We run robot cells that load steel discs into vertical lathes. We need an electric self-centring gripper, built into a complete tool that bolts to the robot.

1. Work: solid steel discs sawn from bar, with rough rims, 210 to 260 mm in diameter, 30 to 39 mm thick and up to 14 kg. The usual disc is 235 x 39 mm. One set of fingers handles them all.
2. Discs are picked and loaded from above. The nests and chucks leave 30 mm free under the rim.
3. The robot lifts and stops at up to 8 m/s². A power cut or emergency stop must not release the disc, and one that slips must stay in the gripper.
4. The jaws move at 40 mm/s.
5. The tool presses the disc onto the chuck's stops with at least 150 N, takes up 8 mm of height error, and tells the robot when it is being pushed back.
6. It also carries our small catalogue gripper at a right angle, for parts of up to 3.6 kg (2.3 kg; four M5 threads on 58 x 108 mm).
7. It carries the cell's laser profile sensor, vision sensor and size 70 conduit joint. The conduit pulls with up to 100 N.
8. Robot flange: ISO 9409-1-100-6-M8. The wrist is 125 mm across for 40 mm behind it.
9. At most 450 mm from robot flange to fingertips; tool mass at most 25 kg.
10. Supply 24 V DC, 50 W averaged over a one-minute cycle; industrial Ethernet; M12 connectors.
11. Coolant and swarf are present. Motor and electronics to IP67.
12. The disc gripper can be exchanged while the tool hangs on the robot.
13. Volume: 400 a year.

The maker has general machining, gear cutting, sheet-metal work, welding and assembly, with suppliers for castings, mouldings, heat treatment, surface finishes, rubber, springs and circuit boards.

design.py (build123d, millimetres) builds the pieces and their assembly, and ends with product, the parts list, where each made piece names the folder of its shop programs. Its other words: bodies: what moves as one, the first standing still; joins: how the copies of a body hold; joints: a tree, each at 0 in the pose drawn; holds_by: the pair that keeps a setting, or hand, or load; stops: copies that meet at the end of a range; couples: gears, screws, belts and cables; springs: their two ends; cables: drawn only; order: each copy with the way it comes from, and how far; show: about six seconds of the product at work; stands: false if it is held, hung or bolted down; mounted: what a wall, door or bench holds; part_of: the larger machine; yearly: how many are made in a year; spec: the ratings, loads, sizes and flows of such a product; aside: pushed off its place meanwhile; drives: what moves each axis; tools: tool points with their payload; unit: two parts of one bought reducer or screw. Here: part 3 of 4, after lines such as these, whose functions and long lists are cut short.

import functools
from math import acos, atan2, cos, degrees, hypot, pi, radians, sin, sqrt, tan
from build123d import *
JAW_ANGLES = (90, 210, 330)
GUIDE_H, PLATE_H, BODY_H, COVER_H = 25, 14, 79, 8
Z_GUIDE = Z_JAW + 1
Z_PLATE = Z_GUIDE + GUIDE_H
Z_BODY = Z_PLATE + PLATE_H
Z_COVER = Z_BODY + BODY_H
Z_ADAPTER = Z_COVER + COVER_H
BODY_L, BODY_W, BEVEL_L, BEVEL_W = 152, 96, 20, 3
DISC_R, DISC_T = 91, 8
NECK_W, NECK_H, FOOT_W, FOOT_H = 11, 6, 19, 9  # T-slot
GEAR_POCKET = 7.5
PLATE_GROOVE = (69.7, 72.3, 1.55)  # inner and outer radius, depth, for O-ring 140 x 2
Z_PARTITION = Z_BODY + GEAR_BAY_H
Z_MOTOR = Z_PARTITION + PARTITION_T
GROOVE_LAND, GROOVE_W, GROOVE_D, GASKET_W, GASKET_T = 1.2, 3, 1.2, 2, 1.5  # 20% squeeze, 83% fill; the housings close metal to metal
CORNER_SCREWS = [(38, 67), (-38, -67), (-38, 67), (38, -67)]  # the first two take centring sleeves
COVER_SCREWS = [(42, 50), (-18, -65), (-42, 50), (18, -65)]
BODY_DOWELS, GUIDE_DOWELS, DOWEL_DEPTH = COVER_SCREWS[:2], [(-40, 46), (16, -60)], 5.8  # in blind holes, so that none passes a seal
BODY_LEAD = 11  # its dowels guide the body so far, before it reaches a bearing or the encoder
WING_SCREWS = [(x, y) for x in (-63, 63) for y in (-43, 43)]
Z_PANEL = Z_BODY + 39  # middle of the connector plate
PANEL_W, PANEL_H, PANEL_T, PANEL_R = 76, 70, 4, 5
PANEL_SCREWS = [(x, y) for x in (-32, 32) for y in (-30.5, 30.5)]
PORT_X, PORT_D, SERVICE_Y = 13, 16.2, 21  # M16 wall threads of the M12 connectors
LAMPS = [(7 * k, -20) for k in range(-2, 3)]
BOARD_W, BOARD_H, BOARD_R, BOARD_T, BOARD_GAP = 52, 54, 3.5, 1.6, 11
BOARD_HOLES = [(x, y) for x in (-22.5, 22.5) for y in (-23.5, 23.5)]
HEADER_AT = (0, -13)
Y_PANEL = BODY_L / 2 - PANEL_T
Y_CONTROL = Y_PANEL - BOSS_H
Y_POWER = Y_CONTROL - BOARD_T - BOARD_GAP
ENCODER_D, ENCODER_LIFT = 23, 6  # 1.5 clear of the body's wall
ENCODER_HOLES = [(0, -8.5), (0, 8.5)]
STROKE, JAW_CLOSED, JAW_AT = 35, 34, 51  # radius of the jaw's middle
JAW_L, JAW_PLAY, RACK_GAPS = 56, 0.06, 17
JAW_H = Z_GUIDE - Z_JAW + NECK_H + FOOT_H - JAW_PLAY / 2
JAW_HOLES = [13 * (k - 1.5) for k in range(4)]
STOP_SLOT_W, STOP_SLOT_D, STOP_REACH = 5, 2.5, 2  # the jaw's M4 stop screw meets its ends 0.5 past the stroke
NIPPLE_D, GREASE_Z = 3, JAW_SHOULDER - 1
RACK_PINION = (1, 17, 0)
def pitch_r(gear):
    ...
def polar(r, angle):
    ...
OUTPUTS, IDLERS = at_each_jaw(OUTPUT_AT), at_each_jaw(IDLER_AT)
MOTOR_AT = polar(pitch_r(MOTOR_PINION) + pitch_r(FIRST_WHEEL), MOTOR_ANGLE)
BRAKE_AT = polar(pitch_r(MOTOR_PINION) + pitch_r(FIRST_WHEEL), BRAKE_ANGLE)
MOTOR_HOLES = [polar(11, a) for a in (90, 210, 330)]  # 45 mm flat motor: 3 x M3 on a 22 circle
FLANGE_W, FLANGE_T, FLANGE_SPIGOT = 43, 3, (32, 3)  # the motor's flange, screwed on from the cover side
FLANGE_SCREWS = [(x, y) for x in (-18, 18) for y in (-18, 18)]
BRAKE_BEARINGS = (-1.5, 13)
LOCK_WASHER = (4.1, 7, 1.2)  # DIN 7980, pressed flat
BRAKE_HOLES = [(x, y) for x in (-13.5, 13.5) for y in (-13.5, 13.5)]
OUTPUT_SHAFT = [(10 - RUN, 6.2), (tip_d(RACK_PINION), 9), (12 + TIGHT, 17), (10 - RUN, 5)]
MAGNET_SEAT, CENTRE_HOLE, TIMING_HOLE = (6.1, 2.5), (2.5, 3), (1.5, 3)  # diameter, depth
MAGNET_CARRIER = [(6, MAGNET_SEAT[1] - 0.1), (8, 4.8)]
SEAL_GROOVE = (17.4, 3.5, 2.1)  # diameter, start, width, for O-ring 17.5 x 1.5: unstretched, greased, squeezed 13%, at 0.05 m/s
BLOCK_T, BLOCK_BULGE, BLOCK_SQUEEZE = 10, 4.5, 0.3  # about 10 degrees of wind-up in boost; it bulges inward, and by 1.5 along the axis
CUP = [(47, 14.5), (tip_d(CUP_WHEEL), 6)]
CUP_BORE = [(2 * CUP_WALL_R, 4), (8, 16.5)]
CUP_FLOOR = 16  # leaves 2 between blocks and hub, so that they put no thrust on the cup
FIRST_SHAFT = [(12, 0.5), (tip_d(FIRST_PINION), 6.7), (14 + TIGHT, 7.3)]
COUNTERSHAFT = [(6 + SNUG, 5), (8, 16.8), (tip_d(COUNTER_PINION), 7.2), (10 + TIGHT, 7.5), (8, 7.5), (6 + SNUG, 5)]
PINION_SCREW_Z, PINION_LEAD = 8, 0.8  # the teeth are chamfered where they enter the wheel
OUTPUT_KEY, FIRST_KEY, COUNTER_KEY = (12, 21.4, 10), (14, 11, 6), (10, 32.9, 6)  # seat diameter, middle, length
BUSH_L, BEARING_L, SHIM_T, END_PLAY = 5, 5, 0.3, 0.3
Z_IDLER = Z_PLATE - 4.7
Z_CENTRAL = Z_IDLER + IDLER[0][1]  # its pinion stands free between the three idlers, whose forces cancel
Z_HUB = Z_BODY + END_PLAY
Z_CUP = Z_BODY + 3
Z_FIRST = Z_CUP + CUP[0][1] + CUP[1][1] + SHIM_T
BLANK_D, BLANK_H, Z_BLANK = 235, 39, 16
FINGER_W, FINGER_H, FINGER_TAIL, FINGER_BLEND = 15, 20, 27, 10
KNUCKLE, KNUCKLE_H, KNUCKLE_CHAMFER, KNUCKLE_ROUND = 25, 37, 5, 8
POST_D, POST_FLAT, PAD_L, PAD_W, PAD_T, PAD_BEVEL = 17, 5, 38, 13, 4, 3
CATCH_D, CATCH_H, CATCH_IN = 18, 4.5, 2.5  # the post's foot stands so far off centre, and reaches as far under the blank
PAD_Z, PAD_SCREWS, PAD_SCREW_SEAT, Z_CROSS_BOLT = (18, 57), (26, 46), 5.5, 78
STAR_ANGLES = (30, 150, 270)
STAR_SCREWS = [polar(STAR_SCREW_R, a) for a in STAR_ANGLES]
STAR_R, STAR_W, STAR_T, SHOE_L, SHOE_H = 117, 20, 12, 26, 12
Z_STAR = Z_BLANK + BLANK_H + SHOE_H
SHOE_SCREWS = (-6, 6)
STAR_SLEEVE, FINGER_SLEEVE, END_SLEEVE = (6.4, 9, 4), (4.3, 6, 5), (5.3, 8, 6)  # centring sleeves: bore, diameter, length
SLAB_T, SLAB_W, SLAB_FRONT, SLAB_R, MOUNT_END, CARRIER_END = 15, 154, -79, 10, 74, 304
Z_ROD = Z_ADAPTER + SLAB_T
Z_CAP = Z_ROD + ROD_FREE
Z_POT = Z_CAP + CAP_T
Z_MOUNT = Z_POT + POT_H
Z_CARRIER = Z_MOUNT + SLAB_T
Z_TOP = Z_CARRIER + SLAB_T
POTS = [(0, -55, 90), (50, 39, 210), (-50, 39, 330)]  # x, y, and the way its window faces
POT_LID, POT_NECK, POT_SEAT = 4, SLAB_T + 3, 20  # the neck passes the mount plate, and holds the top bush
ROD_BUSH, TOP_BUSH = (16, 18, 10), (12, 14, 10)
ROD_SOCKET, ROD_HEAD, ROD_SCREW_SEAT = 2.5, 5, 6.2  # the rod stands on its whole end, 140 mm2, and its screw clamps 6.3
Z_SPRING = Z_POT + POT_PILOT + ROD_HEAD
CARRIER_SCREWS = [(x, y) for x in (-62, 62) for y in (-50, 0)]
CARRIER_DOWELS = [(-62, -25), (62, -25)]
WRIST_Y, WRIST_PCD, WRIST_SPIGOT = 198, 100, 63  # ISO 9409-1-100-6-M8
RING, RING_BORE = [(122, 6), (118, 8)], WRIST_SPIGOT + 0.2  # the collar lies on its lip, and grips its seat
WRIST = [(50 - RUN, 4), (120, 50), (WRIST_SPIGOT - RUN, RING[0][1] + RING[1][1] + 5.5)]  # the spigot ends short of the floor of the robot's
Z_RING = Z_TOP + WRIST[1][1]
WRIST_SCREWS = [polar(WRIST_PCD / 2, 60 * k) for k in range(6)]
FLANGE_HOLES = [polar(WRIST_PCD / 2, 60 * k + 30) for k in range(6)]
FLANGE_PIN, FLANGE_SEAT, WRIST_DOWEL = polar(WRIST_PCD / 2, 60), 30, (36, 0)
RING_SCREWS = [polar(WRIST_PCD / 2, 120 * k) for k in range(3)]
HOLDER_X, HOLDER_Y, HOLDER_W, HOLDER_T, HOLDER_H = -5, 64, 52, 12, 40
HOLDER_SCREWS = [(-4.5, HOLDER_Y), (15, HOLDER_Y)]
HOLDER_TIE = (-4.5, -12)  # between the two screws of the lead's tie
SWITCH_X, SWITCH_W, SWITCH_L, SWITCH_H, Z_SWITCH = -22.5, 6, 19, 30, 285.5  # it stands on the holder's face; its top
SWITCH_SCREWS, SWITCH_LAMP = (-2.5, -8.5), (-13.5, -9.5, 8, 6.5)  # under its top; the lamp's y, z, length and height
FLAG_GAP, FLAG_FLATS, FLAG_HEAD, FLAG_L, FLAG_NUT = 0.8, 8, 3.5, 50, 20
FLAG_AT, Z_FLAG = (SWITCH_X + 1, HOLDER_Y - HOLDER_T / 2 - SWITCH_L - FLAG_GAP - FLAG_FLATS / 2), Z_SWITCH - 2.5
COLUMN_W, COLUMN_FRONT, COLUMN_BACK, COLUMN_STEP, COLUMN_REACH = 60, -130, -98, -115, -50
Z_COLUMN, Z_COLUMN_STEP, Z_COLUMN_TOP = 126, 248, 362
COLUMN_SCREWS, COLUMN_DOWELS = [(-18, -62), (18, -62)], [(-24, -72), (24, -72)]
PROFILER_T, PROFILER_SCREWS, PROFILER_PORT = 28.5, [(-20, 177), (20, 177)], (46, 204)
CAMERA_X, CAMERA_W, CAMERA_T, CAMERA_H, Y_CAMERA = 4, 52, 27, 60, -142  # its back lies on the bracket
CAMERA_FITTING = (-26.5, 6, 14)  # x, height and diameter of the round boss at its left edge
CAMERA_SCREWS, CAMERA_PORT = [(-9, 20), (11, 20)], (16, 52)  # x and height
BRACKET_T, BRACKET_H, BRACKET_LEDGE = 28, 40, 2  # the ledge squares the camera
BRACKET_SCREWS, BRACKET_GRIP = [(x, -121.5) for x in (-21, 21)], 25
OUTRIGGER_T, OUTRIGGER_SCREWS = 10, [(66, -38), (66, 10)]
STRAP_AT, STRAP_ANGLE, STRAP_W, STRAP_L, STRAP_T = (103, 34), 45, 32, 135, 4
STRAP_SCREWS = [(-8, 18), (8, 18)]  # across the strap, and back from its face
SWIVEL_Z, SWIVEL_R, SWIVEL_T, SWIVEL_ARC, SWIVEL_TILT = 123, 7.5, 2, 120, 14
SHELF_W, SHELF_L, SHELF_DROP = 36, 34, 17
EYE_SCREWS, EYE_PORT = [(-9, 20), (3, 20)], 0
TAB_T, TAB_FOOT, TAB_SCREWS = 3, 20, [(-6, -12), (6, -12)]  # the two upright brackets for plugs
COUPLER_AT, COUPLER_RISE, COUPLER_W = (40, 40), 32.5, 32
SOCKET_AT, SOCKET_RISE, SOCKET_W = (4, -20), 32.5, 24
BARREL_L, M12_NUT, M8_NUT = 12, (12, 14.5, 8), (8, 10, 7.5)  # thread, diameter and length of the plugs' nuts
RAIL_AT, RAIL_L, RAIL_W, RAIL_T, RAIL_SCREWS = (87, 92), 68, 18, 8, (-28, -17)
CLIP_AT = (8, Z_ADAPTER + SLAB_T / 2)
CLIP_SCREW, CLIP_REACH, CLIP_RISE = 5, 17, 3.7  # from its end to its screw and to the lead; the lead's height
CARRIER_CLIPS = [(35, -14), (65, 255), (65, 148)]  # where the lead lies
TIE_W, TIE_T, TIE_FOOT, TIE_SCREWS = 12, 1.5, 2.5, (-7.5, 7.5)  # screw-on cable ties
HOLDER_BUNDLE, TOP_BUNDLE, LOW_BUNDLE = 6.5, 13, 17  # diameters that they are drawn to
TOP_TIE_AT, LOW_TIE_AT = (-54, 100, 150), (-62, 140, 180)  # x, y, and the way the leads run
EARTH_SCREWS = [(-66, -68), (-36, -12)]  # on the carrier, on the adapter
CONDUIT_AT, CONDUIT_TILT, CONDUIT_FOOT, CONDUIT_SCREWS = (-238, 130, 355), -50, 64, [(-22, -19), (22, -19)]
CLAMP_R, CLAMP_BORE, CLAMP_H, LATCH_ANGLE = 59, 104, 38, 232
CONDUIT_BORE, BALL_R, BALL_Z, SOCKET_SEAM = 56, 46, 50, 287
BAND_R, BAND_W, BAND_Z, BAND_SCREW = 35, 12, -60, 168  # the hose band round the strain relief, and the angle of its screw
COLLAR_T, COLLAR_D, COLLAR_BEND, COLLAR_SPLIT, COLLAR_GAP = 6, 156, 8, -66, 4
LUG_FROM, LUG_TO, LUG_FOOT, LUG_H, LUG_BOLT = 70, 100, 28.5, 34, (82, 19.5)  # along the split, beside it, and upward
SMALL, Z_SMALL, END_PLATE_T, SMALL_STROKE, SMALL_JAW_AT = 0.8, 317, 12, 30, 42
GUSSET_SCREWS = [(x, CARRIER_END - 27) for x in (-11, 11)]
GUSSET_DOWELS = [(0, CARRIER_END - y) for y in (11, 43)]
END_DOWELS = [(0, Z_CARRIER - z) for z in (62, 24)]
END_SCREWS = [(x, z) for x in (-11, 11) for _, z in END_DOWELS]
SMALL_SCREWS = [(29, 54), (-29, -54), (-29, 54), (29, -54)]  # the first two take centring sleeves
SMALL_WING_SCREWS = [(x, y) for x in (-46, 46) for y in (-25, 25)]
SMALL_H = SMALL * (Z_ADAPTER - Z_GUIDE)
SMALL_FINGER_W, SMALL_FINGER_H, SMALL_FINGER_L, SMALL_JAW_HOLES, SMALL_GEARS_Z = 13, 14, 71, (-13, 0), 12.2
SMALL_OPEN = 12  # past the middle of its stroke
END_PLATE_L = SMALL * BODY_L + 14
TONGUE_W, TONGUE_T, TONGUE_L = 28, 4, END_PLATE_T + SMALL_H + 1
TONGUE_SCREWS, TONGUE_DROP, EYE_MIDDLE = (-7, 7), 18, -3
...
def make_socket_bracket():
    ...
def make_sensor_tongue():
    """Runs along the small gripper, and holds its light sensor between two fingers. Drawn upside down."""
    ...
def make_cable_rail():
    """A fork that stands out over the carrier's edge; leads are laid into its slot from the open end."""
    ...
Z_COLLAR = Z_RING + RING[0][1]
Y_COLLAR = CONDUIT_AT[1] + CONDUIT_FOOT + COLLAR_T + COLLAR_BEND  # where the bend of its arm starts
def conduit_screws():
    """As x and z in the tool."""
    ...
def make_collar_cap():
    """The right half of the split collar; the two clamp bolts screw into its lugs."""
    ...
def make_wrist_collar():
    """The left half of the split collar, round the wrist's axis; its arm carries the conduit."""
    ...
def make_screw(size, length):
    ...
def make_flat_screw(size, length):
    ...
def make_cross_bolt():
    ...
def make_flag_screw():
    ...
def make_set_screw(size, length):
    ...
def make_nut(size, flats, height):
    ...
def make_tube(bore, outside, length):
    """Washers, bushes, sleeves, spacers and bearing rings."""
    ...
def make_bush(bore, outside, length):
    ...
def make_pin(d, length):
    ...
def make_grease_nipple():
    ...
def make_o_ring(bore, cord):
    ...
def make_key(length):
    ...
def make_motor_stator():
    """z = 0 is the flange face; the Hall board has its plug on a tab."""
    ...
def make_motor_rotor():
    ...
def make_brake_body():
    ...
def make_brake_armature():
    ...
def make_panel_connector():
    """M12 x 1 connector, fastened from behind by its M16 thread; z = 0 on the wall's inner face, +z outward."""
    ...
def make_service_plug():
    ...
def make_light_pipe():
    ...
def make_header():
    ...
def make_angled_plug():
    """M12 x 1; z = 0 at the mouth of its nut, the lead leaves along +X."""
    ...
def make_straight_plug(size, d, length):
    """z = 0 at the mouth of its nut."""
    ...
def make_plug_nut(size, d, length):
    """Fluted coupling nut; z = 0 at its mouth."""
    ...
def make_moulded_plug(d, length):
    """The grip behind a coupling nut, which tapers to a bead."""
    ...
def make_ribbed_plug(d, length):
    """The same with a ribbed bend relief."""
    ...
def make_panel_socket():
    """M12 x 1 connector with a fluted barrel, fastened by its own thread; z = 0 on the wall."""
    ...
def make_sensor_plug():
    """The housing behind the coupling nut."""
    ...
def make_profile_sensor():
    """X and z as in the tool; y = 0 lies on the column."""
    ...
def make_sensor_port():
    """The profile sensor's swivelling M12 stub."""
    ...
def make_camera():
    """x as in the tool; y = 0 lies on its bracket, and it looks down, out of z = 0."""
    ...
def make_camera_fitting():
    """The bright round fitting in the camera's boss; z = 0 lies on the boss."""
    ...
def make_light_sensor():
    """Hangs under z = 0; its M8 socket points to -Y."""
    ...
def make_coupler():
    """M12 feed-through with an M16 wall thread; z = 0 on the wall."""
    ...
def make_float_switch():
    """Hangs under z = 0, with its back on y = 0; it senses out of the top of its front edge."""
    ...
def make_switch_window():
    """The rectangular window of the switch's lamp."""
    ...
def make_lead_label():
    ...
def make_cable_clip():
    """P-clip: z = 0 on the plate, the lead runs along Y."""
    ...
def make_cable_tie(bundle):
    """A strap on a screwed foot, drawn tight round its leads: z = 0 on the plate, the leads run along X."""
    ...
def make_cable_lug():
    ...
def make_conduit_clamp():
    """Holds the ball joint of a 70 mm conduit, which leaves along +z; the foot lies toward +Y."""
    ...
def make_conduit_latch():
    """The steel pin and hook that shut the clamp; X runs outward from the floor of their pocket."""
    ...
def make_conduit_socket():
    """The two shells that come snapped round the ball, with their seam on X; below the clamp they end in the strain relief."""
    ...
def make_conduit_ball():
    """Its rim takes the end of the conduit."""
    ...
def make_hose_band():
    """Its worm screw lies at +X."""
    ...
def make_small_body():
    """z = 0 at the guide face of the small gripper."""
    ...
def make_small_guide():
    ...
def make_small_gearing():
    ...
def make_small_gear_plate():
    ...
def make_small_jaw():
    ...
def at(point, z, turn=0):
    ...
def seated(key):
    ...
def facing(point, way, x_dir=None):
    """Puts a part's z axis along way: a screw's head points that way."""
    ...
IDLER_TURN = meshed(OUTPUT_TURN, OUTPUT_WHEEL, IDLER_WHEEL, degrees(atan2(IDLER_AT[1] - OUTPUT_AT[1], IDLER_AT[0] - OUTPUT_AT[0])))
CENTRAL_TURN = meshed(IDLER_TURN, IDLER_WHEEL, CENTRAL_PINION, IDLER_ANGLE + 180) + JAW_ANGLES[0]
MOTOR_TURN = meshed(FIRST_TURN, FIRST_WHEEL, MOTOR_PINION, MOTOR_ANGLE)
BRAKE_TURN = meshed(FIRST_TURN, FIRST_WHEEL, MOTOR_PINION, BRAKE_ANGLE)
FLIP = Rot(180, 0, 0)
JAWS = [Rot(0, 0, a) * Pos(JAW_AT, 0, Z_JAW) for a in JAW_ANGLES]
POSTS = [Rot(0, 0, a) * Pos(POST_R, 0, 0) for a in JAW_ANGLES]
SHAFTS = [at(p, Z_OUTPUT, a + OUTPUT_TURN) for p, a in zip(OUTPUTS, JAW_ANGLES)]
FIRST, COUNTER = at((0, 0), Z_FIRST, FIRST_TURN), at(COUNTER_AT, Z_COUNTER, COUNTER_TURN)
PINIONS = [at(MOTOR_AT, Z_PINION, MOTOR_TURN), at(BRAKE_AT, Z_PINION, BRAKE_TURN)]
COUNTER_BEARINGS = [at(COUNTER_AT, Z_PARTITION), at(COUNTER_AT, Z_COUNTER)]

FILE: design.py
# In the partition, two in the cup and two in the first shaft
CENTRAL_BUSHES = [Z_PARTITION, Z_CUP + CUP_BORE[0][1], Z_CUP + level(CUP) - BUSH_L, Z_FIRST, Z_FIRST + level(FIRST_SHAFT) - BUSH_L]
CARRIER_Z = level(OUTPUT_SHAFT) - MAGNET_CARRIER[0][1]
PANEL, CONTROL, POWER = (facing((0, y, Z_PANEL), (0, -1, 0), (1, 0, 0)) for y in (BODY_L / 2, Y_CONTROL, Y_POWER))
ENCODER = at(OUTPUTS[0], Z_BODY + ENCODER_LIFT)
PORTS = [facing((x, Y_PANEL, Z_PANEL), (0, 1, 0), UP) for x in (PORT_X, -PORT_X)]
STRAP = at(STRAP_AT, Z_ADAPTER - OUTRIGGER_T, STRAP_ANGLE)  # its face lies on y = 0, and looks to -Y
SWIVEL = at(STRAP_AT, SWIVEL_Z, STRAP_ANGLE)
SHELF = SWIVEL * Rot(0, SWIVEL_TILT, 0) * Pos(0, 0, -SHELF_DROP)
COUPLER, SOCKET = (facing((x + TAB_T, y, Z_TOP + rise), (1, 0, 0)) for (x, y), rise in ((COUPLER_AT, COUPLER_RISE), (SOCKET_AT, SOCKET_RISE)))
COUPLER_PLUG, SOCKET_PLUG, GRIP_L = COUPLER * Pos(0, 0, 7.5), SOCKET * Pos(0, 0, 5.5), (30, 24)
CAMERA = Pos(0, Y_CAMERA, Z_COLUMN_TOP)
SWITCH = Pos(SWITCH_X, HOLDER_Y - HOLDER_T / 2, Z_SWITCH)
COLLAR = Pos(0, WRIST_Y, Z_COLLAR)
CONDUIT = Pos(*CONDUIT_AT) * Rot(0, CONDUIT_TILT, 0)
SENSOR_PLUGS = [Pos(PROFILER_PORT[0], COLUMN_STEP - PROFILER_T / 2, PROFILER_PORT[1]),
                facing((CAMERA_PORT[0], Y_CAMERA + 2, Z_COLUMN_TOP + CAMERA_PORT[1]), (0, 1, 0))]
MOTOR = at(MOTOR_AT, Z_MOTOR + FLANGE_T)
CLIPS = [facing((SLAB_W / 2, CLIP_AT[0] - CLIP_REACH, CLIP_AT[1]), (1, 0, 0), (0, 1, 0)),
         *[Pos(x - CLIP_REACH, y, Z_TOP) for x, y in CARRIER_CLIPS]]
HOLDER_TIE_PLACE = facing((HOLDER_TIE[0], HOLDER_Y + HOLDER_T / 2, Z_MOUNT + HOLDER_TIE[1] - tie_holes(HOLDER_BUNDLE)[0][1]), (0, 1, 0), (-1, 0, 0))
TIES = {HOLDER_BUNDLE: HOLDER_TIE_PLACE, TOP_BUNDLE: at(TOP_TIE_AT, Z_TOP, TOP_TIE_AT[2]), LOW_BUNDLE: at(LOW_TIE_AT, Z_CARRIER, LOW_TIE_AT[2]) * FLIP}
# Clear label sleeves on the leads, and the wrap round the small gripper's two; each runs along its z
LABEL_L, WRAP_L = 22, 16
LABELS = [facing((46.4, -128.2, 268), (0.08, 0.25, 0.96)), facing((147, -20, 116), (-0.5, 0.05, 0.86), (0.8, 0.4, 0.44)), facing((106, 33, 343), (-0.22, 0.15, 0.96)),
          facing((50, -60, 357), (0.35, 0.82, 0.45))]
WRAP = facing((-12, 272, 217), (-0.15, -0.92, 0.36), (0.92, -0.15, 0))
LUGS = [at(EARTH_SCREWS[0], Z_TOP), at(EARTH_SCREWS[1], Z_ROD)]
NEIGHBOUR = facing((0, CARRIER_END + END_PLATE_T + SMALL_H, Z_SMALL), (0, -1, 0), (-1, 0, 0))
Y_TONGUE, Z_TONGUE = CARRIER_END + TONGUE_L, Z_SMALL + END_PLATE_L / 2 + TONGUE_T  # where its bend starts, and its upper face
FAR_EYE = facing((EYE_MIDDLE, Y_TONGUE + 2 * TONGUE_T, Z_TONGUE - TONGUE_DROP - EYE_SCREWS[0][1]), (0, -1, 0), (-1, 0, 0))
EYE_PLUG, EYE_GRIP = facing((EYE_PORT, -32, -6.5), (0, -1, 0)), 22
SMALL_JAWS = [NEIGHBOUR * Rot(0, 0, a) * Pos(SMALL_JAW_AT + SMALL_OPEN, 0, -1) for a in JAW_ANGLES]
SMALL_PORTS = [NEIGHBOUR * facing((x, SMALL * BODY_L / 2 + 11, SMALL * (Z_BODY - Z_GUIDE) + 32), (0, 1, 0), UP) for x in (PORT_X, -PORT_X)]

if __name__ == "__main__":
    jaw, finger, post, pad = make_base_jaw(), make_finger(), make_finger_post(), make_grip_pad()
    output_shaft, output_gear, idler, pinion = make_output_shaft(), make_output_gear(), make_idler(), make_pinion()
    block, set_screw, shaft_seal, gasket = make_elastic_block(), make_set_screw(3, 4), make_o_ring(17.5, 1.5), make_housing_gasket()
    key, output_key, shaft_bush = make_key(FIRST_KEY[2]), make_key(OUTPUT_KEY[2]), make_bush(6, 8, BUSH_L)
    spacer, shoe, cross_bolt, cross_nut = make_star_spacer(), make_pressure_shoe(), make_cross_bolt(), make_nut(5, 8, 4.7)
    rod, cap, pot, spring = make_guide_rod(), make_pot_cap(), make_spring_pot(), make_float_spring()
    connector, wall_nut, light_pipe = make_panel_connector(), make_nut(16, 19, 3), make_light_pipe()
    angled_plug, network_plug, sensor_plug, lug = make_angled_plug(), make_straight_plug(12, 15, 45), make_sensor_plug(), make_cable_lug()
    small_jaw, small_finger, plug_nut = make_small_jaw(), make_small_finger(), make_plug_nut(12, 20, 11)
    light_sensor, light_plug, clip, label = make_light_sensor(), make_moulded_plug(9.5, EYE_GRIP), make_cable_clip(), make_lead_label()
    m8_nut, m12_nut, ribbed_plug = make_plug_nut(*M8_NUT), make_plug_nut(*M12_NUT), make_ribbed_plug(13, GRIP_L[1])
    stop_screw, nipple, dowel, finger_sleeve = make_set_screw(4, 12), make_grease_nipple(), make_pin(6, 20), make_tube(*FINGER_SLEEVE)
    assembly = Compound(children=[
        Pos(0, 0, Z_CARRIER) * make_carrier_plate(),  # Carrier plate-1
        Pos(0, WRIST_Y, Z_TOP - WRIST[0][1]) * make_wrist_adapter(),  # Wrist adapter-1
        *[at(p, Z_CARRIER - WASHER[8][2]) * Pos(0, WRIST_Y) * FLIP * make_screw(8, 30) for p in WRIST_SCREWS],  # Wrist screw
        *[at(p, Z_CARRIER - WASHER[8][2]) * Pos(0, WRIST_Y) * make_tube(*WASHER[8]) for p in WRIST_SCREWS],  # Wrist washer
        *[at(p, Z_TOP + FLANGE_SEAT) * Pos(0, WRIST_Y) * FLIP * make_screw(8, 45) for p in FLANGE_HOLES],  # Flange screw
        at(FLANGE_PIN, Z_RING - 10) * Pos(0, WRIST_Y) * make_pin(8, 30),  # Flange pin-1
        Pos(0, WRIST_Y, Z_RING) * make_flange_ring(),  # Flange ring-1
        *[at(p, Z_RING + level(RING) - 0.05) * Pos(0, WRIST_Y) * make_flat_screw(5, 25) for p in RING_SCREWS],  # Ring screw
        COLLAR * make_wrist_collar(),  # Wrist collar-1
        COLLAR * Rot(0, 0, COLLAR_SPLIT + 180) * make_collar_cap(),  # Collar cap-1
        *[COLLAR * Rot(0, 0, COLLAR_SPLIT) * facing((s * LUG_BOLT[0], -COLLAR_GAP / 2 - COLLAR_T, LUG_BOLT[1]), (0, -1, 0)) * make_screw(6, 20) for s in (1, -1)],  # Collar screw
        CONDUIT * make_conduit_clamp(),  # Conduit clamp-1
        CONDUIT * Rot(0, 0, LATCH_ANGLE) * Pos(CLAMP_BORE / 2 + 1, 0, 3 - CLAMP_H) * make_conduit_latch(),  # Conduit latch-1
        CONDUIT * Rot(0, 0, SOCKET_SEAM) * make_conduit_socket(),  # Conduit socket-1
        CONDUIT * make_conduit_ball(),  # Conduit ball-1
        CONDUIT * at((0, 0), BAND_Z, BAND_SCREW) * make_hose_band(),  # Hose band-1
        *[facing((x, Y_COLLAR - COLLAR_BEND, z), (0, 1, 0)) * make_screw(8, 20) for x, z in conduit_screws()],  # Conduit screw
        Pos(0, 0, Z_MOUNT) * make_mount_plate(),  # Mount plate-1
        *[at(p, Z_TOP) * make_screw(8, 25) for p in [*CARRIER_SCREWS, *GUSSET_SCREWS]],  # Carrier screw
        *[at(p, Z_CARRIER - 10) * dowel for p in [*CARRIER_DOWELS, *GUSSET_DOWELS]],  # Carrier dowel
        *[at(p, Z_TOP - 10) * dowel for p in [(WRIST_DOWEL[0], WRIST_DOWEL[1] + WRIST_Y), *COLUMN_DOWELS]],  # Carrier dowel
        *[at(p, Z_POT, p[2]) * pot for p in POTS],  # Spring pot
        *[at(p, Z_CAP, p[2]) * cap for p in POTS],  # Pot cap
        *[at(p, Z_CAP + 1) * make_bush(*ROD_BUSH) for p in POTS],  # Rod bush
        *[at(p, Z_MOUNT + POT_NECK - TOP_BUSH[2]) * make_bush(*TOP_BUSH) for p in POTS],  # Top bush
        *[at(p, Z_CAP + 0.05) * FLIP * make_flat_screw(4, 20) for p in round_the_pots()],  # Cap screw
        *[at(p, Z_CARRIER - 5.5) * make_screw(5, 20) for p in round_the_pots()],  # Pot screw
        *[at(p, Z_SPRING) * spring for p in POTS],  # Float spring
        *[at(p, Z_ROD - ROD_SOCKET) * rod for p in POTS],  # Guide rod
        *[at(p, Z_ADAPTER + ROD_SCREW_SEAT) * FLIP * make_screw(6, 16) for p in POTS],  # Rod screw
        Pos(0, HOLDER_Y, Z_MOUNT) * make_switch_holder(),  # Switch holder-1
        *[at(p, Z_CARRIER - 5.5) * make_screw(5, 20) for p in HOLDER_SCREWS],  # Holder screw
        SWITCH * make_float_switch(),  # Float switch-1
        SWITCH * Pos(SWITCH_W / 2, *SWITCH_LAMP[:2]) * make_switch_window(),  # Switch window-1
        *[SWITCH * facing((0, HOLDER_T, z), (0, 1, 0)) * make_screw(3, 20) for z in SWITCH_SCREWS],  # Switch screw
        at(FLAG_AT, Z_FLAG) * make_flag_screw(),  # Flag screw-1
        at(FLAG_AT, Z_ROD) * make_nut(5, FLAG_FLATS, FLAG_NUT),  # Flag nut-1
        Pos(0, 0, Z_ADAPTER) * make_adapter_plate(),  # Adapter plate-1
        *[at(p, Z_ROD - 6.5) * make_screw(6, 30) for p in CORNER_SCREWS],  # Mounting screw
        *[at(p, Z_COVER - 3) * make_tube(6.6, 10, 14) for p in CORNER_SCREWS[:2]],  # Mounting sleeve

        Pos(0, 0, Z_BODY) * make_body(),  # Body-1
        Pos(0, 0, Z_COVER) * make_cover(),  # Cover-1
        *[Pos(0, 0, z) * gasket for z in (Z_BODY + GROOVE_D - GASKET_T, Z_COVER - GROOVE_D)],  # Housing gasket
        *[at(p, Z_ADAPTER - 0.05) * make_flat_screw(4, 16) for p in COVER_SCREWS],  # Cover screw
        Pos(0, 0, Z_PLATE) * make_gear_plate(),  # Gear plate-1
        Pos(0, 0, Z_PLATE + PLATE_GROOVE[2] / 2) * make_o_ring(140, 2),  # Plate seal-1
        Pos(0, 0, Z_GUIDE) * make_guide_housing(),  # Guide housing-1
        *[at(p, Z_BODY - 5) * make_pin(4, 5 + BODY_LEAD) for p in BODY_DOWELS],  # Body dowel
        *[at(p, Z_PLATE - 5) * make_pin(4, 10) for p in GUIDE_DOWELS],  # Guide dowel
        *[at(p, Z_PLATE - DISC_T + 5) * FLIP * make_screw(5, 30) for p in CORNER_SCREWS],  # Guide screw
        *[at(p, Z_BODY - 3.5) * make_screw(4, 16) for p in WING_SCREWS],  # Wing screw
        *[place * jaw for place in JAWS],  # Base jaw
        *[place * Pos(0, 0, JAW_H + STOP_REACH - 12) * FLIP * stop_screw for place in JAWS],  # Stop screw
        *[place * facing((JAW_L / 2, 0, GREASE_Z), (1, 0, 0)) * nipple for place in JAWS],  # Grease nipple
        *[place * output_shaft for place in SHAFTS],  # Output shaft
        *[place * Pos(0, 0, level(OUTPUT_SHAFT, 2)) * output_gear for place in SHAFTS],  # Output gear
        *[place * Pos(0, 0, level(OUTPUT_SHAFT, 2) + SEAL_GROOVE[1] + SEAL_GROOVE[2] / 2) * shaft_seal for place in SHAFTS],  # Shaft seal
        *[place * seated(OUTPUT_KEY) * output_key for place in SHAFTS],  # Output key
        FIRST * seated(FIRST_KEY) * key,  # Key-1
        COUNTER * seated(COUNTER_KEY) * key,  # Key-2
        *[at(p, z) * make_bush(10, 12, BUSH_L) for z in (Z_GUIDE + NECK_H - BUSH_L, Z_PLATE + GEAR_POCKET) for p in OUTPUTS],  # Output bush
        *[at(p, Z_IDLER, a + IDLER_TURN) * idler for p, a in zip(IDLERS, JAW_ANGLES)],  # Idler
        *[at(p, z) * shaft_bush for z in (Z_PLATE - BUSH_L, Z_PLATE + GEAR_POCKET) for p in IDLERS],  # Shaft bush
        *[Pos(0, 0, z) * shaft_bush for z in CENTRAL_BUSHES],  # Shaft bush
        *[Pos(0, 0, z) * make_tube(6.05, 12, SHIM_T) for z in (Z_FIRST - SHIM_T, Z_FIRST + level(FIRST_SHAFT))],  # Thrust shim
        at((0, 0), Z_CENTRAL, CENTRAL_TURN) * make_central_shaft(),  # Central shaft-1
        Pos(0, 0, Z_BODY - BEARING_L) * make_tube(*BEARING["688"][:2], BEARING_L),  # Central bearing inner-1
        Pos(0, 0, Z_BODY - BEARING_L) * make_tube(*BEARING["688"][2:], BEARING_L),  # Central bearing outer-1
        at((0, 0), Z_HUB, CENTRAL_TURN) * make_claw_hub(),  # Claw hub-1
        at((0, 0), Z_CUP, CENTRAL_TURN) * make_coupling_cup(),  # Coupling cup-1
        *[at((0, 0), Z_CUP + CUP_FLOOR - BLOCK_T, CENTRAL_TURN + 60 * k) * block for k in range(6)],  # Elastic block
        FIRST * make_first_shaft(),  # First shaft-1
        FIRST * Pos(0, 0, level(FIRST_SHAFT, 2)) * make_first_gear(),  # First gear-1
        COUNTER * make_countershaft(),  # Countershaft-1
        COUNTER * Pos(0, 0, level(COUNTERSHAFT, 3)) * make_counter_gear(),  # Counter gear-1
        *[place * make_tube(*BEARING["686"][:2], BEARING_L) for place in COUNTER_BEARINGS],  # Bearing inner
        *[place * make_tube(*BEARING["686"][2:], BEARING_L) for place in COUNTER_BEARINGS],  # Bearing outer
        *[place * pinion for place in PINIONS],  # Pinion
        *[place * facing((5.5, 0, PINION_SCREW_Z), (1, 0, 0)) * set_screw for place in PINIONS],  # Set screw
        MOTOR * make_motor_stator(),  # Motor stator-1
        MOTOR * Rot(0, 0, MOTOR_TURN) * make_motor_rotor(),  # Motor rotor-1
        at(MOTOR_AT, Z_MOTOR) * make_motor_flange(),  # Motor flange-1
        *[at(MOTOR_AT, Z_MOTOR - FLANGE_SPIGOT[1] + 0.05) * Pos(x, y) * FLIP * make_flat_screw(3, 10) for x, y in MOTOR_HOLES],  # Motor screw
        *[MOTOR * Pos(x, y) * make_screw(3, 8) for x, y in FLANGE_SCREWS],  # Motor flange screw
        at(BRAKE_AT, Z_MOTOR) * make_brake_body(),  # Brake body-1
        at(BRAKE_AT, Z_MOTOR, BRAKE_TURN) * make_brake_armature(),  # Brake armature-1
        *[at(BRAKE_AT, Z_MOTOR + z) * make_tube(*BEARING["684"][::3], 4) for z in BRAKE_BEARINGS],  # Brake bearing
        *[at(BRAKE_AT, Z_MOTOR + 3) * Pos(x, y) * make_tube(*LOCK_WASHER) for x, y in BRAKE_HOLES],  # Brake lock washer
        *[at(BRAKE_AT, Z_MOTOR + 3 + LOCK_WASHER[2]) * Pos(x, y) * make_screw(4, 10) for x, y in BRAKE_HOLES],  # Brake screw
        SHAFTS[0] * Pos(0, 0, CARRIER_Z) * make_magnet_carrier(),  # Magnet carrier-1
        SHAFTS[0] * Pos(0, 0, CARRIER_Z + level(MAGNET_CARRIER) - MAGNET_SEAT[1]) * make_pin(6, 2.5),  # Encoder magnet-1
        ENCODER * make_encoder_board(),  # Encoder board-1
        *[ENCODER * Pos(x, y, -ENCODER_LIFT) * make_tube(2.7, 5, ENCODER_LIFT) for x, y in ENCODER_HOLES],  # Encoder spacer
        *[ENCODER * Pos(x, y, BOARD_T) * make_screw(2.5, 12) for x, y in ENCODER_HOLES],  # Encoder screw
        PANEL * make_connector_plate(),  # Connector plate-1
        PANEL * Pos(0, 0, PANEL_T - GROOVE_D) * make_plate_gasket(),  # Plate gasket-1
        *[PANEL * Pos(x, y, 0.05) * FLIP * make_flat_screw(3, 10) for x, y in PANEL_SCREWS],  # Plate screw
        *[PANEL * Pos(x, y) * FLIP * light_pipe for x, y in LAMPS],  # Light pipe
        PANEL * Pos(0, SERVICE_Y) * FLIP * make_service_plug(),  # Service plug-1
        PORTS[0] * connector,  # Power connector-1
        PORTS[1] * connector,  # Network connector-1
        *[place * Pos(0, 0, PANEL_T) * wall_nut for place in PORTS],  # Wall nut
        PORTS[0] * Pos(0, 0, 14) * angled_plug,  # Power plug-1
        PORTS[1] * Pos(0, 0, 14) * network_plug,  # Network plug-1
        CONTROL * make_control_board(),  # Control board-1
        POWER * make_power_board(),  # Power board-1
        CONTROL * Pos(*HEADER_AT, BOARD_T) * make_header(),  # Board header-1
        *[CONTROL * Pos(x, y, BOARD_T) * make_tube(2.7, 5, BOARD_GAP) for x, y in BOARD_HOLES],  # Board spacer
        *[POWER * Pos(x, y, BOARD_T) * make_screw(2.5, 20) for x, y in BOARD_HOLES],  # Board screw

        *[place * finger for place in JAWS],  # Finger
        *[place * Pos(x, 0, -2.5) * finger_sleeve for place in JAWS for x in JAW_HOLES[::3]],  # Finger sleeve
        *[place * Pos(x, 0, -FINGER_H - WASHER[4][2]) * make_tube(*WASHER[4]) for place in JAWS for x in JAW_HOLES],  # Finger washer
        *[place * Pos(x, 0, -FINGER_H - WASHER[4][2]) * FLIP * make_screw(4, 30) for place in JAWS for x in JAW_HOLES],  # Finger screw
        *[place * post for place in POSTS],  # Finger post
        *[place * facing((0, KNUCKLE / 2 + WASHER[5][2], Z_CROSS_BOLT), (0, 1, 0)) * cross_bolt for place in POSTS],  # Cross bolt
        *[place * facing((0, s * KNUCKLE / 2, Z_CROSS_BOLT), (0, s, 0)) * make_tube(*WASHER[5]) for place in POSTS for s in (1, -1)],  # Cross washer
        *[place * facing((0, -KNUCKLE / 2 - WASHER[5][2], Z_CROSS_BOLT), (0, -1, 0)) * cross_nut for place in POSTS],  # Cross nut
        *[place * facing((-POST_FLAT, 0, sum(PAD_Z) / 2), (-1, 0, 0), UP) * pad for place in POSTS],  # Grip pad
        *[place * facing((PAD_SCREW_SEAT, 0, z), (1, 0, 0)) * make_screw(3, 14) for place in POSTS for z in PAD_SCREWS],  # Pad screw
        Pos(0, 0, Z_STAR) * make_pressure_star(),  # Pressure star-1
        *[at(p, Z_STAR + STAR_T, a) * spacer for p, a in zip(STAR_SCREWS, STAR_ANGLES)],  # Star spacer
        *[at(p, z - STAR_SLEEVE[2] / 2) * make_tube(*STAR_SLEEVE) for z in (Z_STAR + STAR_T, Z_GUIDE) for p in STAR_SCREWS],  # Star sleeve
        *[at(p, Z_STAR + 5) * FLIP * make_screw(6, 40) for p in STAR_SCREWS],  # Star screw
        *[at(polar(STAR_R - SHOE_L / 2, a), Z_STAR - SHOE_H, a) * shoe for a in STAR_ANGLES],  # Pressure shoe
        *[at(polar(STAR_R - SHOE_L / 2 + x, a), Z_STAR + STAR_T) * make_screw(4, 20) for a in STAR_ANGLES for x in SHOE_SCREWS],  # Shoe screw
        Pos(0, 0, Z_BLANK) * make_blank(),  # Blank-1

        Pos(0, 0, Z_COLUMN) * make_sensor_column(),  # Sensor column-1
        *[at(p, Z_COLUMN_TOP - 6.5) * make_screw(6, 20) for p in COLUMN_SCREWS],  # Column screw
        Pos(0, COLUMN_STEP, 0) * make_profile_sensor(),  # Profile sensor-1
        *[facing((x, COLUMN_STEP - PROFILER_T + 5.5, z), (0, -1, 0)) * make_screw(4, 30) for x, z in PROFILER_SCREWS],  # Sensor screw
        Pos(0, COLUMN_STEP, 0) * make_sensor_port(),  # Sensor port-1
        Pos(0, 0, Z_COLUMN_TOP) * make_camera_bracket(),  # Camera bracket-1
        *[at(p, Z_COLUMN_TOP - END_SLEEVE[2] / 2) * make_tube(*END_SLEEVE) for p in BRACKET_SCREWS],  # Column sleeve
        *[at(p, Z_COLUMN_TOP + BRACKET_GRIP) * make_screw(5, 35) for p in BRACKET_SCREWS],  # Column top screw
        CAMERA * make_camera(),  # Camera-1
        CAMERA * facing((CAMERA_FITTING[0], -CAMERA_T, CAMERA_FITTING[1]), (0, -1, 0)) * make_camera_fitting(),  # Camera fitting-1
        *[CAMERA * facing((x, BRACKET_T, z), (0, 1, 0)) * make_screw(4, 35) for x, z in CAMERA_SCREWS],  # Camera screw
        *[place * sensor_plug for place in SENSOR_PLUGS],  # Sensor plug
        *[place * plug_nut for place in SENSOR_PLUGS],  # Plug nut
        Pos(0, 0, Z_ADAPTER - OUTRIGGER_T) * make_outrigger(),  # Outrigger-1
        *[at(p, Z_ADAPTER - OUTRIGGER_T) * FLIP * make_screw(6, 20) for p in OUTRIGGER_SCREWS],  # Outrigger screw
        STRAP * Pos(0, 2 * STRAP_T) * FLIP * make_sensor_strap(),  # Sensor strap-1
        *[STRAP * Pos(x, y, -STRAP_T) * FLIP * make_screw(4, 12) for x, y in STRAP_SCREWS],  # Strap screw
        SHELF * Pos(0, -2 * SWIVEL_T) * make_swivel_bracket(),  # Swivel bracket-1
        *[SWIVEL * facing((x, -SWIVEL_T, 0), (0, -1, 0)) * make_screw(4, 6) for x in (-SWIVEL_R, SWIVEL_R)],  # Swivel screw
        SHELF * light_sensor,  # Light sensor-1
        *[SHELF * Pos(x, -out, SWIVEL_T) * make_screw(3, 8) for x, out in EYE_SCREWS],  # Light sensor screw
        SHELF * EYE_PLUG * m8_nut,  # Light plug nut-1
        SHELF * EYE_PLUG * Pos(0, 0, M8_NUT[2]) * light_plug,  # Light plug-1
        *[place * clip for place in CLIPS],  # Cable clip
        *[place * Pos(CLIP_SCREW, 0, 1) * make_screw(4, 8) for place in CLIPS],  # Clip screw
        TIES[HOLDER_BUNDLE] * make_cable_tie(HOLDER_BUNDLE),  # Power lead tie-1
        TIES[TOP_BUNDLE] * make_cable_tie(TOP_BUNDLE),  # Sensor lead tie-1
        TIES[LOW_BUNDLE] * make_cable_tie(LOW_BUNDLE),  # Bundle tie-1
        *[TIES[HOLDER_BUNDLE] * Pos(x, y, TIE_FOOT) * make_screw(4, 14) for x, y in tie_holes(HOLDER_BUNDLE)],  # Holder tie screw
        *[TIES[d] * Pos(x, y, TIE_FOOT) * make_screw(4, 10) for d in (TOP_BUNDLE, LOW_BUNDLE) for x, y in tie_holes(d)],  # Tie screw
        *[place * label for place in LABELS],  # Lead label
        WRAP * make_tube(13, 17, WRAP_L),  # Lead wrap-1
        *[place * Pos(0, 0, 1) * make_screw(4, 8) for place in LUGS],  # Lug screw
        *[place * lug for place in LUGS],  # Earth lug
        at(COUPLER_AT, Z_TOP, -90) * make_coupler_bracket(),  # Coupler bracket-1
        at(SOCKET_AT, Z_TOP, -90) * make_socket_bracket(),  # Socket bracket-1
        *[at(p, Z_TOP + TAB_T) * make_screw(4, 10) for p in tab_screws()],  # Bracket screw
        at(RAIL_AT, Z_TOP) * make_cable_rail(),  # Cable rail-1
        *[at(p, Z_TOP + RAIL_T - 4) * make_screw(4, 10) for p in rail_screws()],  # Bracket screw
        COUPLER * make_coupler(),  # Coupler-1
        COUPLER * at((0, 0), TAB_T, 30) * wall_nut,  # Wall nut-3
        COUPLER_PLUG * m12_nut,  # Coupler plug nut-1
        COUPLER_PLUG * Pos(0, 0, M12_NUT[2]) * make_moulded_plug(14, GRIP_L[0]),  # Coupler plug-1
        SOCKET * make_panel_socket(),  # Panel socket-1
        SOCKET * Pos(0, 0, -BARREL_L) * FLIP * ribbed_plug,  # Panel socket grip-1
        SOCKET * Pos(0, 0, TAB_T) * make_nut(12, 14, 2),  # Socket nut-1
        SOCKET_PLUG * m12_nut,  # Socket plug nut-1
        SOCKET_PLUG * Pos(0, 0, M12_NUT[2]) * ribbed_plug,  # Socket plug-1

        Pos(0, CARRIER_END, Z_CARRIER) * make_gusset(),  # Gusset-1
        NEIGHBOUR * Pos(0, 0, SMALL_H) * make_end_plate(),  # End plate-1
        *[facing((x, CARRIER_END + END_PLATE_T - 6.5, z), (0, 1, 0)) * make_screw(6, 16) for x, z in END_SCREWS],  # End screw
        *[facing((x, CARRIER_END - 10, z), (0, 1, 0)) * dowel for x, z in END_DOWELS],  # End dowel
        *[NEIGHBOUR * Pos(x, y, SMALL_H - END_SLEEVE[2] / 2) * make_tube(*END_SLEEVE) for x, y in SMALL_SCREWS[:2]],  # End sleeve

        *[NEIGHBOUR * Pos(x, y, SMALL_H + END_PLATE_T - 5.5) * make_screw(5, 20) for x, y in SMALL_SCREWS],  # Small gripper screw
        NEIGHBOUR * make_small_body(),  # Small gripper body-1
        NEIGHBOUR * make_small_guide(),  # Small gripper guide-1
        NEIGHBOUR * Pos(0, 0, SMALL_GEARS_Z) * make_small_gearing(),  # Small gripper gearing-1
        NEIGHBOUR * Pos(0, 0, SMALL * GUIDE_H) * make_small_gear_plate(),  # Small gripper plate-1
        *[NEIGHBOUR * Pos(x, y, SMALL * (Z_BODY - Z_GUIDE) - 3) * make_screw(3, 8) for x, y in SMALL_WING_SCREWS],  # Small gripper wing screw
        *[place * small_jaw for place in SMALL_JAWS],  # Small gripper jaw
        *[place * small_finger for place in SMALL_JAWS],  # Small finger
        *[place * Pos(x, 0, -2.5) * finger_sleeve for place in SMALL_JAWS for x in SMALL_JAW_HOLES],  # Small finger sleeve
        *[place * Pos(x, 0, -SMALL_FINGER_H) * FLIP * make_screw(4, 25) for place in SMALL_JAWS for x in SMALL_JAW_HOLES],  # Small finger screw
        SMALL_PORTS[0] * angled_plug,  # Power plug-2
        SMALL_PORTS[1] * network_plug,  # Network plug-2
        Pos(0, Y_TONGUE, Z_TONGUE) * Rot(0, 180, 0) * make_sensor_tongue(),  # Sensor tongue-1
        *[Pos(x, CARRIER_END + END_PLATE_T / 2, Z_TONGUE) * make_screw(4, 12) for x in TONGUE_SCREWS],  # Strap screw
        FAR_EYE * light_sensor,  # Light sensor-2
        *[FAR_EYE * Pos(x, -out, TONGUE_T) * make_screw(3, 8) for x, out in EYE_SCREWS],  # Light sensor screw
        FAR_EYE * EYE_PLUG * m8_nut,  # Light plug nut-2
        FAR_EYE * EYE_PLUG * Pos(0, 0, M8_NUT[2]) * light_plug,  # Light plug-2
    ])


# ================================================================ product
def copies(name, last=1, first=1):
    return [f"{name}-{k}" for k in range(first, last + 1)]


def each(**counts):
    return [copy for name, count in counts.items() for copy in copies(name.replace("_", " "), count)]


def put(names, way=None, travel=40):
    step = {"put": [names] if isinstance(names, str) else names}
    return {**step, "from": list(way), "travel": travel} if way else step


def group(name, *steps):
    return {"group": name, "steps": list(steps)}


def across(angle):
    return (*polar(1, angle), 0)


def hinge(name, point):
    return {"name": name, "type": "hinge", "on": "gripper", "moves": name, "at": [*point, Z_PLATE], "axis": UP}


def mesh(follows, drive, wheel, driver, between):
    return {"follows": follows, "drive": drive, "ratio": -driver[1] / wheel[1], "between": between}


def thread(male, d, pitch, start, end):
    return {"male": male, "d": d, "pitch": pitch, "from": start, "to": end}


def unit(name, finish, grams, *threads, **more):
    return {"bought": name, "finish": finish, "grams": grams, **({"threads": list(threads)} if threads else {}), **more}


def lead(d, finish, *points):
    """A cable through (body, point, direction); the direction may be left to the neighbours."""
    through = []
    for k, (body, point, *way) in enumerate(points):
        ahead = Vector(points[min(k + 1, len(points) - 1)][1]) - Vector(points[max(k - 1, 0)][1])
        through.append([body, [round(v, 1) for v in point], [round(v, 2) for v in Vector(way[0] if way else ahead).normalized()]])
    return {"d": d, "finish": finish, "through": through}


def passing(body, place, start, end):
    """Two points of a lead that runs straight through a clip, tie or sleeve, from start to end in that piece."""
    a, b = ((place * Pos(*p)).position for p in (start, end))
    return [(body, tuple(p), tuple(b - a)) for p in (a, b)]


def in_tie(bundle, u=0, v=0):
    """At u, v across the bundle."""
    return passing("carrier", TIES[bundle], *[(x, u, TIE_FOOT + TIE_T + bundle / 2 + v) for x in (-TIE_W / 2, TIE_W / 2)])


def in_clip(k, way=1, body="carrier"):
    return passing(body, CLIPS[k - 1], *[(CLIP_REACH, way * y, CLIP_RISE) for y in (-5, 5)])


def in_label(k, body="carrier"):
    return passing(body, LABELS[k - 1], (0, 0, 0), (0, 0, LABEL_L))


def in_wrap(u):
    return passing("carrier", WRAP, (u, 0, 0), (u, 0, WRAP_L))


def into_conduit(u, v):
    """The last three points of a lead, which sags under the conduit and passes at u, v across its bore."""
    way = (sin(radians(CONDUIT_TILT)), 0, cos(radians(CONDUIT_TILT)))
    return [("carrier", tuple((CONDUIT * Pos(u + 9, v, -98)).position), (-1, 0, 0.1)),
            *[("carrier", tuple((CONDUIT * Pos(u, v, z)).position), way) for z in (BAND_Z - 6, 98)]]


def out_of(place, z, way=1, body="carrier"):
    """The end of a lead in a plug; way is -1 if the lead runs against the plug's z axis."""
    return (body, tuple((place * Pos(0, 0, z)).position), tuple(way * Plane(place).z_dir))


ALU, GEAR_STEEL, TOOL_STEEL, SHEET = "aluminium 6061-T6", "case-hardening steel 16MnCr5", "alloy steel 42CrMo4", "structural steel S355"
MADE = {
    (ALU, "#c4c2c4 anodised"): ["Body", "Cover", "Connector plate"],
    (ALU, "black anodised"): ["Guide housing", "Gear plate", "Spring pot", "Pot cap", "Switch holder", "Cable rail", "Flange ring"],
    (ALU, "aluminium"): ["Adapter plate", "Mount plate", "Carrier plate", "Wrist adapter", "Sensor column", "Outrigger", "Gusset", "End plate",
                         "Star spacer", "Pressure shoe", "Magnet carrier", "Motor flange", "Camera bracket"],
    (GEAR_STEEL, "steel"): ["Output shaft", "Output gear", "Idler", "Central shaft", "Coupling cup", "First shaft", "First gear", "Countershaft",
                            "Counter gear", "Pinion"],
    (TOOL_STEEL, "steel"): ["Claw hub", "Guide rod"],
    (TOOL_STEEL, "blackened steel"): ["Base jaw"],
    (TOOL_STEEL, "#5e5a56 phosphated steel"): ["Finger", "Finger post", "Grip pad", "Small finger"],
    ("steel C45", "#5e5a56 phosphated steel"): ["Pressure star"],
    (SHEET, "zinc steel"): ["Sensor strap", "Swivel bracket", "Coupler bracket", "Socket bracket", "Sensor tongue"],
    ("mild steel S235", "zinc steel"): ["Wrist collar", "Collar cap"],
    ("spring steel", "steel"): ["Float spring"],
    ("rubber NBR", "#9a8a30 rubber"): ["Housing gasket", "Plate gasket"],
    ("rubber NBR", "#b5502a rubber"): ["Elastic block"],
    ("FR4", "green"): ["Control board", "Power board", "Encoder board"],
}
# Screws, set screws and nuts are set with medium threadlocker.
# Gears, bushes and shaft seals get a lithium EP grease for life; the jaw guides get it through their nipples, every 500,000 cycles.
STANDARD = {
    "ISO4762 M2.5x20": ["Board screw"], "ISO4762 M2.5x12": ["Encoder screw"], "ISO4762 M3x8": ["Light sensor screw", "Motor flange screw"],
    "ISO4762 M3x14": ["Pad screw"], "ISO4762 M3x20": ["Switch screw"], "ISO4762 M4x6": ["Swivel screw"],
    "ISO4762 M4x8": ["Lug screw", "Clip screw"], "ISO4762 M4x10": ["Bracket screw", "Tie screw", "Brake screw"],
    "ISO4762 M4x12": ["Strap screw"], "ISO4762 M4x14": ["Holder tie screw"], "ISO4762 M4x16": ["Wing screw"],
    "ISO4762 M4x20": ["Shoe screw"], "ISO4762 M4x25": ["Small finger screw"], "ISO4762 M4x30": ["Finger screw", "Sensor screw"],
    "ISO4762 M4x35": ["Camera screw"],
    "ISO4762 M5x20": ["Holder screw", "Pot screw", "Small gripper screw"], "ISO4762 M5x30": ["Guide screw"], "ISO4762 M5x35": ["Column top screw"],
    "ISO4762 M6x16": ["Rod screw", "End screw"], "ISO4762 M6x20": ["Column screw", "Outrigger screw", "Collar screw"],
    "ISO4762 M6x30": ["Mounting screw"], "ISO4762 M6x40": ["Star screw"], "ISO4762 M8x20": ["Conduit screw"],
    "ISO4762 M8x25": ["Carrier screw"], "ISO4762 M8x30": ["Wrist screw"],
    "ISO10642 M3x10": ["Motor screw", "Plate screw"], "ISO10642 M4x16": ["Cover screw"], "ISO10642 M4x20": ["Cap screw"],
    "ISO10642 M5x25": ["Ring screw"],
    "ISO7380 M5x35": ["Cross bolt"], "ISO4017 M5x50": ["Flag screw"],
    "ISO4026 M3x4": ["Set screw"], "ISO4026 M4x12": ["Stop screw"], "ISO4032 M5": ["Cross nut"],
    "ISO7089 M4": ["Finger washer"], "ISO7089 M5": ["Cross washer"], "ISO7089 M8": ["Wrist washer"],
    "ISO2338 4x10": ["Guide dowel"], "ISO2338 4x16": ["Body dowel"], "ISO2338 6x20": ["Carrier dowel", "End dowel"], "ISO2338 8x30": ["Flange pin"],
    "BEARING 686": ["Bearing inner", "Bearing outer"], "BEARING 688": ["Central bearing inner", "Central bearing outer"],
    "ORING 17.5x1.5": ["Shaft seal"], "ORING 140x2": ["Plate seal"],
    "MAGNET 6x2.5": ["Encoder magnet"],  # magnetised across its diameter
}
FLAT_MOTOR = "flat brushless motor 45 mm, 24 V 70 W, 0.128 Nm, outer rotor, with Hall sensors"
BRAKE = "permanent magnet brake 31 mm, 24 V 6 W, 0.4 Nm"
SMALL_GRIPPER = "small catalogue servo gripper with rack drive, 24 V, 30 mm stroke, 700 N"
PROFILER = "laser profile sensor 88x65x28.5, 24 V 0.2 A"
VISION_SENSOR = "vision sensor 52x27x60, 24 V 0.3 A"
PROXIMITY_SWITCH = "flat inductive proximity switch 30x19x6, 1.5 mm, normally open, 24 V 10 mA, potted, IP67"
CONDUIT_HOLDER = "conduit ball joint with clamp and strain relief, size 70"
ORANGE_PLUG, BLACK_PLUG, M8_PLUG = "M12 plug on its lead, 4 pins", "M12 plug on its lead, 5 pins", "M8 plug on its lead, 4 pins"
PANEL_SOCKET = "M12 panel connector on its lead, 5 pins"
M12_SOCKET = thread(False, 12, 1, (0, 0, 0), (0, 0, 7))
PANEL_THREADS = thread(True, 16, 1.5, (0, 0, 0), (0, 0, 11)), thread(True, 12, 1, (0, 0, 12), (0, 0, 21))
Z_SMALL_PORT = SMALL * (Z_BODY - Z_GUIDE) + 32
UNITS = {
    "Motor stator": unit(FLAT_MOTOR, "steel", 85, *[thread(False, 3, 0.5, (x, y, 0), (x, y, 5)) for x, y in MOTOR_HOLES]),
    "Motor rotor": unit(FLAT_MOTOR, "steel", 56),
    "Brake body": unit(BRAKE, "steel", 110),
    "Brake armature": unit(BRAKE, "steel", 12),
    "Brake bearing": unit(BRAKE, "steel", 1),
    "Key": unit("parallel key DIN 6885 A 3x3x6", "steel", 0.4, material="steel C45"),
    "Output key": unit("parallel key DIN 6885 A 3x3x10", "steel", 0.7, material="steel C45"),
    "Thrust shim": unit("hardened shim washer DIN 988 6x12x0.3", "steel", 0.2),
    "Flange screw": {"bought": "ISO4762 M8x45", "finish": "zinc steel", "hosted": True},
    "Brake lock washer": unit("spring lock washer DIN 7980 M4", "zinc steel", 0.2),
    "Flag nut": unit("long hexagon nut M5x20", "zinc steel", 6, thread(False, 5, 0.8, (0, 0, 0), (0, 0, FLAG_NUT))),
    "Output bush": unit("sintered bronze bush 10x12x5", "bronze", 1.2, material="sintered bronze"),
    "Shaft bush": unit("sintered bronze bush 6x8x5", "bronze", 0.8, material="sintered bronze"),
    "Rod bush": unit("steel-backed PTFE-lined bush ISO 3547 16x18x10", "steel", 4),
    "Top bush": unit("steel-backed PTFE-lined bush ISO 3547 12x14x10", "steel", 3),
    "Grease nipple": unit("drive-in funnel grease nipple 3 mm", "brass", 0.2),
    "Mounting sleeve": unit("hardened centring sleeve 10x6.6x14", "steel", 5),
    **dict.fromkeys(["Finger sleeve", "Small finger sleeve"], unit("hardened centring sleeve 6x4.3x5", "steel", 0.5)),
    **dict.fromkeys(["End sleeve", "Column sleeve"], unit("hardened centring sleeve 8x5.3x6", "steel", 1.3)),
    "Star sleeve": unit("hardened centring sleeve 9x6.4x4", "steel", 1),
    "Encoder spacer": unit("nylon spacer 5x2.7x6", "white plastic", 0.1, material="PA6"),
    "Board spacer": unit("brass spacer 5x2.7x11", "brass", 1.3),
    "Board header": unit("board-to-board connector, 2 x 12 pins at 2 mm, 3 A a pin", "black plastic", 2),
    "Light pipe": unit("light pipe 3 mm with head", "clear", 0.1, material="PC"),
    "Service plug": unit("screw plug M8x1 with seal", "grey plastic", 1, thread(True, 8, 1, (0, 0, 0), (0, 0, -5))),
    "Power connector": unit("M12 L-coded board connector with seal, 63 V 12 A", "nickel", 16, *PANEL_THREADS),
    "Network connector": unit("M12 D-coded board connector with seal", "nickel", 16, *PANEL_THREADS),
    "Wall nut": unit("lock nut M16x1.5", "nickel", 3, thread(False, 16, 1.5, (0, 0, 0), (0, 0, 3))),
    "Power plug": unit("angled M12 L-coded plug on its lead, 63 V 12 A", "black plastic", 30, M12_SOCKET),
    "Network plug": unit("M12 D-coded plug on its lead", "black plastic", 20, M12_SOCKET),
    "Sensor plug": unit("M12 field plug, 5 pins", "#3a3c42 plastic", 15),
    "Plug nut": unit("M12 field plug, 5 pins", "nickel", 10, M12_SOCKET),
    "Coupler plug": unit(ORANGE_PLUG, "#f58a2a plastic", 7),
    "Coupler plug nut": unit(ORANGE_PLUG, "nickel", 5, M12_SOCKET),
    "Socket plug": unit(BLACK_PLUG, "#3a3c42 plastic", 6),
    "Socket plug nut": unit(BLACK_PLUG, "nickel", 5, M12_SOCKET),
    "Light plug": unit(M8_PLUG, "#f58a2a plastic", 3),
    "Light plug nut": unit(M8_PLUG, "nickel", 2, thread(False, 8, 1, (0, 0, 0), (0, 0, 7))),
    "Coupler": unit("M12 feed-through coupler", "nickel", 25, thread(True, 16, 1.5, (0, 0, 0), (0, 0, 6.5)), thread(True, 12, 1, (0, 0, 6.5), (0, 0, 14.5))),
    "Panel socket": unit(PANEL_SOCKET, "nickel", 15, thread(True, 12, 1, (0, 0, 0), (0, 0, 12.5))),
    "Panel socket grip": unit(PANEL_SOCKET, "#3a3c42 plastic", 6),
    "Socket nut": unit("lock nut M12x1", "nickel", 1, thread(False, 12, 1, (0, 0, 0), (0, 0, 2))),
    "Profile sensor": unit(PROFILER, "#585c66 paint", 400),
    "Sensor port": unit(PROFILER, "nickel", 20, thread(True, 12, 1, *[(PROFILER_PORT[0], -PROFILER_T / 2, PROFILER_PORT[1] + z) for z in (-2, 7)])),
    "Camera": unit(VISION_SENSOR, "#484a52 paint", 190, thread(True, 12, 1, *[(CAMERA_PORT[0], y, CAMERA_PORT[1]) for y in (0, 9)]),
                   *[thread(False, 4, 0.7, (x, 0, z), (x, -9, z)) for x, z in CAMERA_SCREWS]),
    "Camera fitting": unit(VISION_SENSOR, "nickel", 1),
    "Light sensor": unit("photoelectric sensor, 24 V 30 mA", "#1e8fd0 plastic", 15, thread(True, 8, 1, (EYE_PORT, -30, -6.5), (EYE_PORT, -39, -6.5)),
                         *[thread(False, 3, 0.5, (x, -out, 0), (x, -out, -9)) for x, out in EYE_SCREWS]),
    "Float switch": unit(PROXIMITY_SWITCH, "black plastic", 9, *[thread(False, 3, 0.5, (0, 0, z), (0, -8.5, z)) for z in SWITCH_SCREWS]),
    "Switch window": unit(PROXIMITY_SWITCH, "#c8ccd8 plastic", 0.1),
    "Cable clip": unit("P-clip for a 5 mm lead", "zinc steel", 3),
    **dict.fromkeys(["Power lead tie", "Sensor lead tie", "Bundle tie"], unit("screw-on cable tie for bundles of 6 to 20 mm", "black plastic", 4, material="PA6")),
    "Lead label": unit("label sleeve for a 5 mm lead", "clear", 1, material="PVC"),
    "Lead wrap": unit("hook-and-loop cable wrap 16 mm", "black plastic", 1, material="PA6"),
    "Earth lug": unit("ring terminal M4, 4 mm2", "tin", 2),
    "Conduit socket": unit(CONDUIT_HOLDER, "#3c3a3c plastic", 360),
    "Conduit ball": unit(CONDUIT_HOLDER, "#3c3a3c plastic", 230),
    "Conduit latch": unit(CONDUIT_HOLDER, "zinc steel", 10),
    "Hose band": unit(CONDUIT_HOLDER, "stainless steel", 30),
    "Conduit clamp": unit(CONDUIT_HOLDER, "#3c3a3c plastic", 220,
                          *[thread(False, 8, 1.25, (x, CONDUIT_FOOT, z), (x, CONDUIT_FOOT - 16, z)) for x, z in CONDUIT_SCREWS]),
    "Small gripper body": unit(SMALL_GRIPPER, "#c4c2c4 anodised", 1300,
                               *[thread(False, 5, 0.8, (x, y, SMALL_H), (x, y, SMALL_H - 15)) for x, y in SMALL_SCREWS],
                               *[thread(True, 12, 1, *[(x, SMALL * BODY_L / 2 + y, Z_SMALL_PORT) for y in (8, 18)]) for x in (-PORT_X, PORT_X)]),
    "Small gripper plate": unit(SMALL_GRIPPER, "black anodised", 400),
    "Small gripper wing screw": unit(SMALL_GRIPPER, "zinc steel", 0.8),
    "Small gripper guide": unit(SMALL_GRIPPER, "black anodised", 365),
    "Small gripper gearing": unit(SMALL_GRIPPER, "steel", 100),
    "Small gripper jaw": unit(SMALL_GRIPPER, "blackened steel", 45, *[thread(False, 4, 0.7, (x, 0, 0), (x, 0, 12)) for x in SMALL_JAW_HOLES]),
    "Blank": unit("solid steel disc, sawn from 235 mm bar", "#77747a steel", 13300, prop=True),
}
THREE = (1, 2, 3)
JAW_RANGE = [JAW_CLOSED - JAW_AT, JAW_CLOSED + STROKE - JAW_AT]
SMALL_RANGE = [-SMALL_STROKE / 2 - SMALL_OPEN, SMALL_STROKE / 2 - SMALL_OPEN]
MM_A_DEGREE, BLANK_SLIP = radians(pitch_r(RACK_PINION)), Z_BLANK - CATCH_H
SIDE, REAR, FRONT = (1, 0, 0), (0, 1, 0), (0, -1, 0)
STRAP_OUT, SHELF_UP = across(STRAP_ANGLE - 90), tuple(Plane(SHELF).z_dir)
SMALL_WAYS = [(-cos(radians(a)), 0, -sin(radians(a))) for a in JAW_ANGLES]
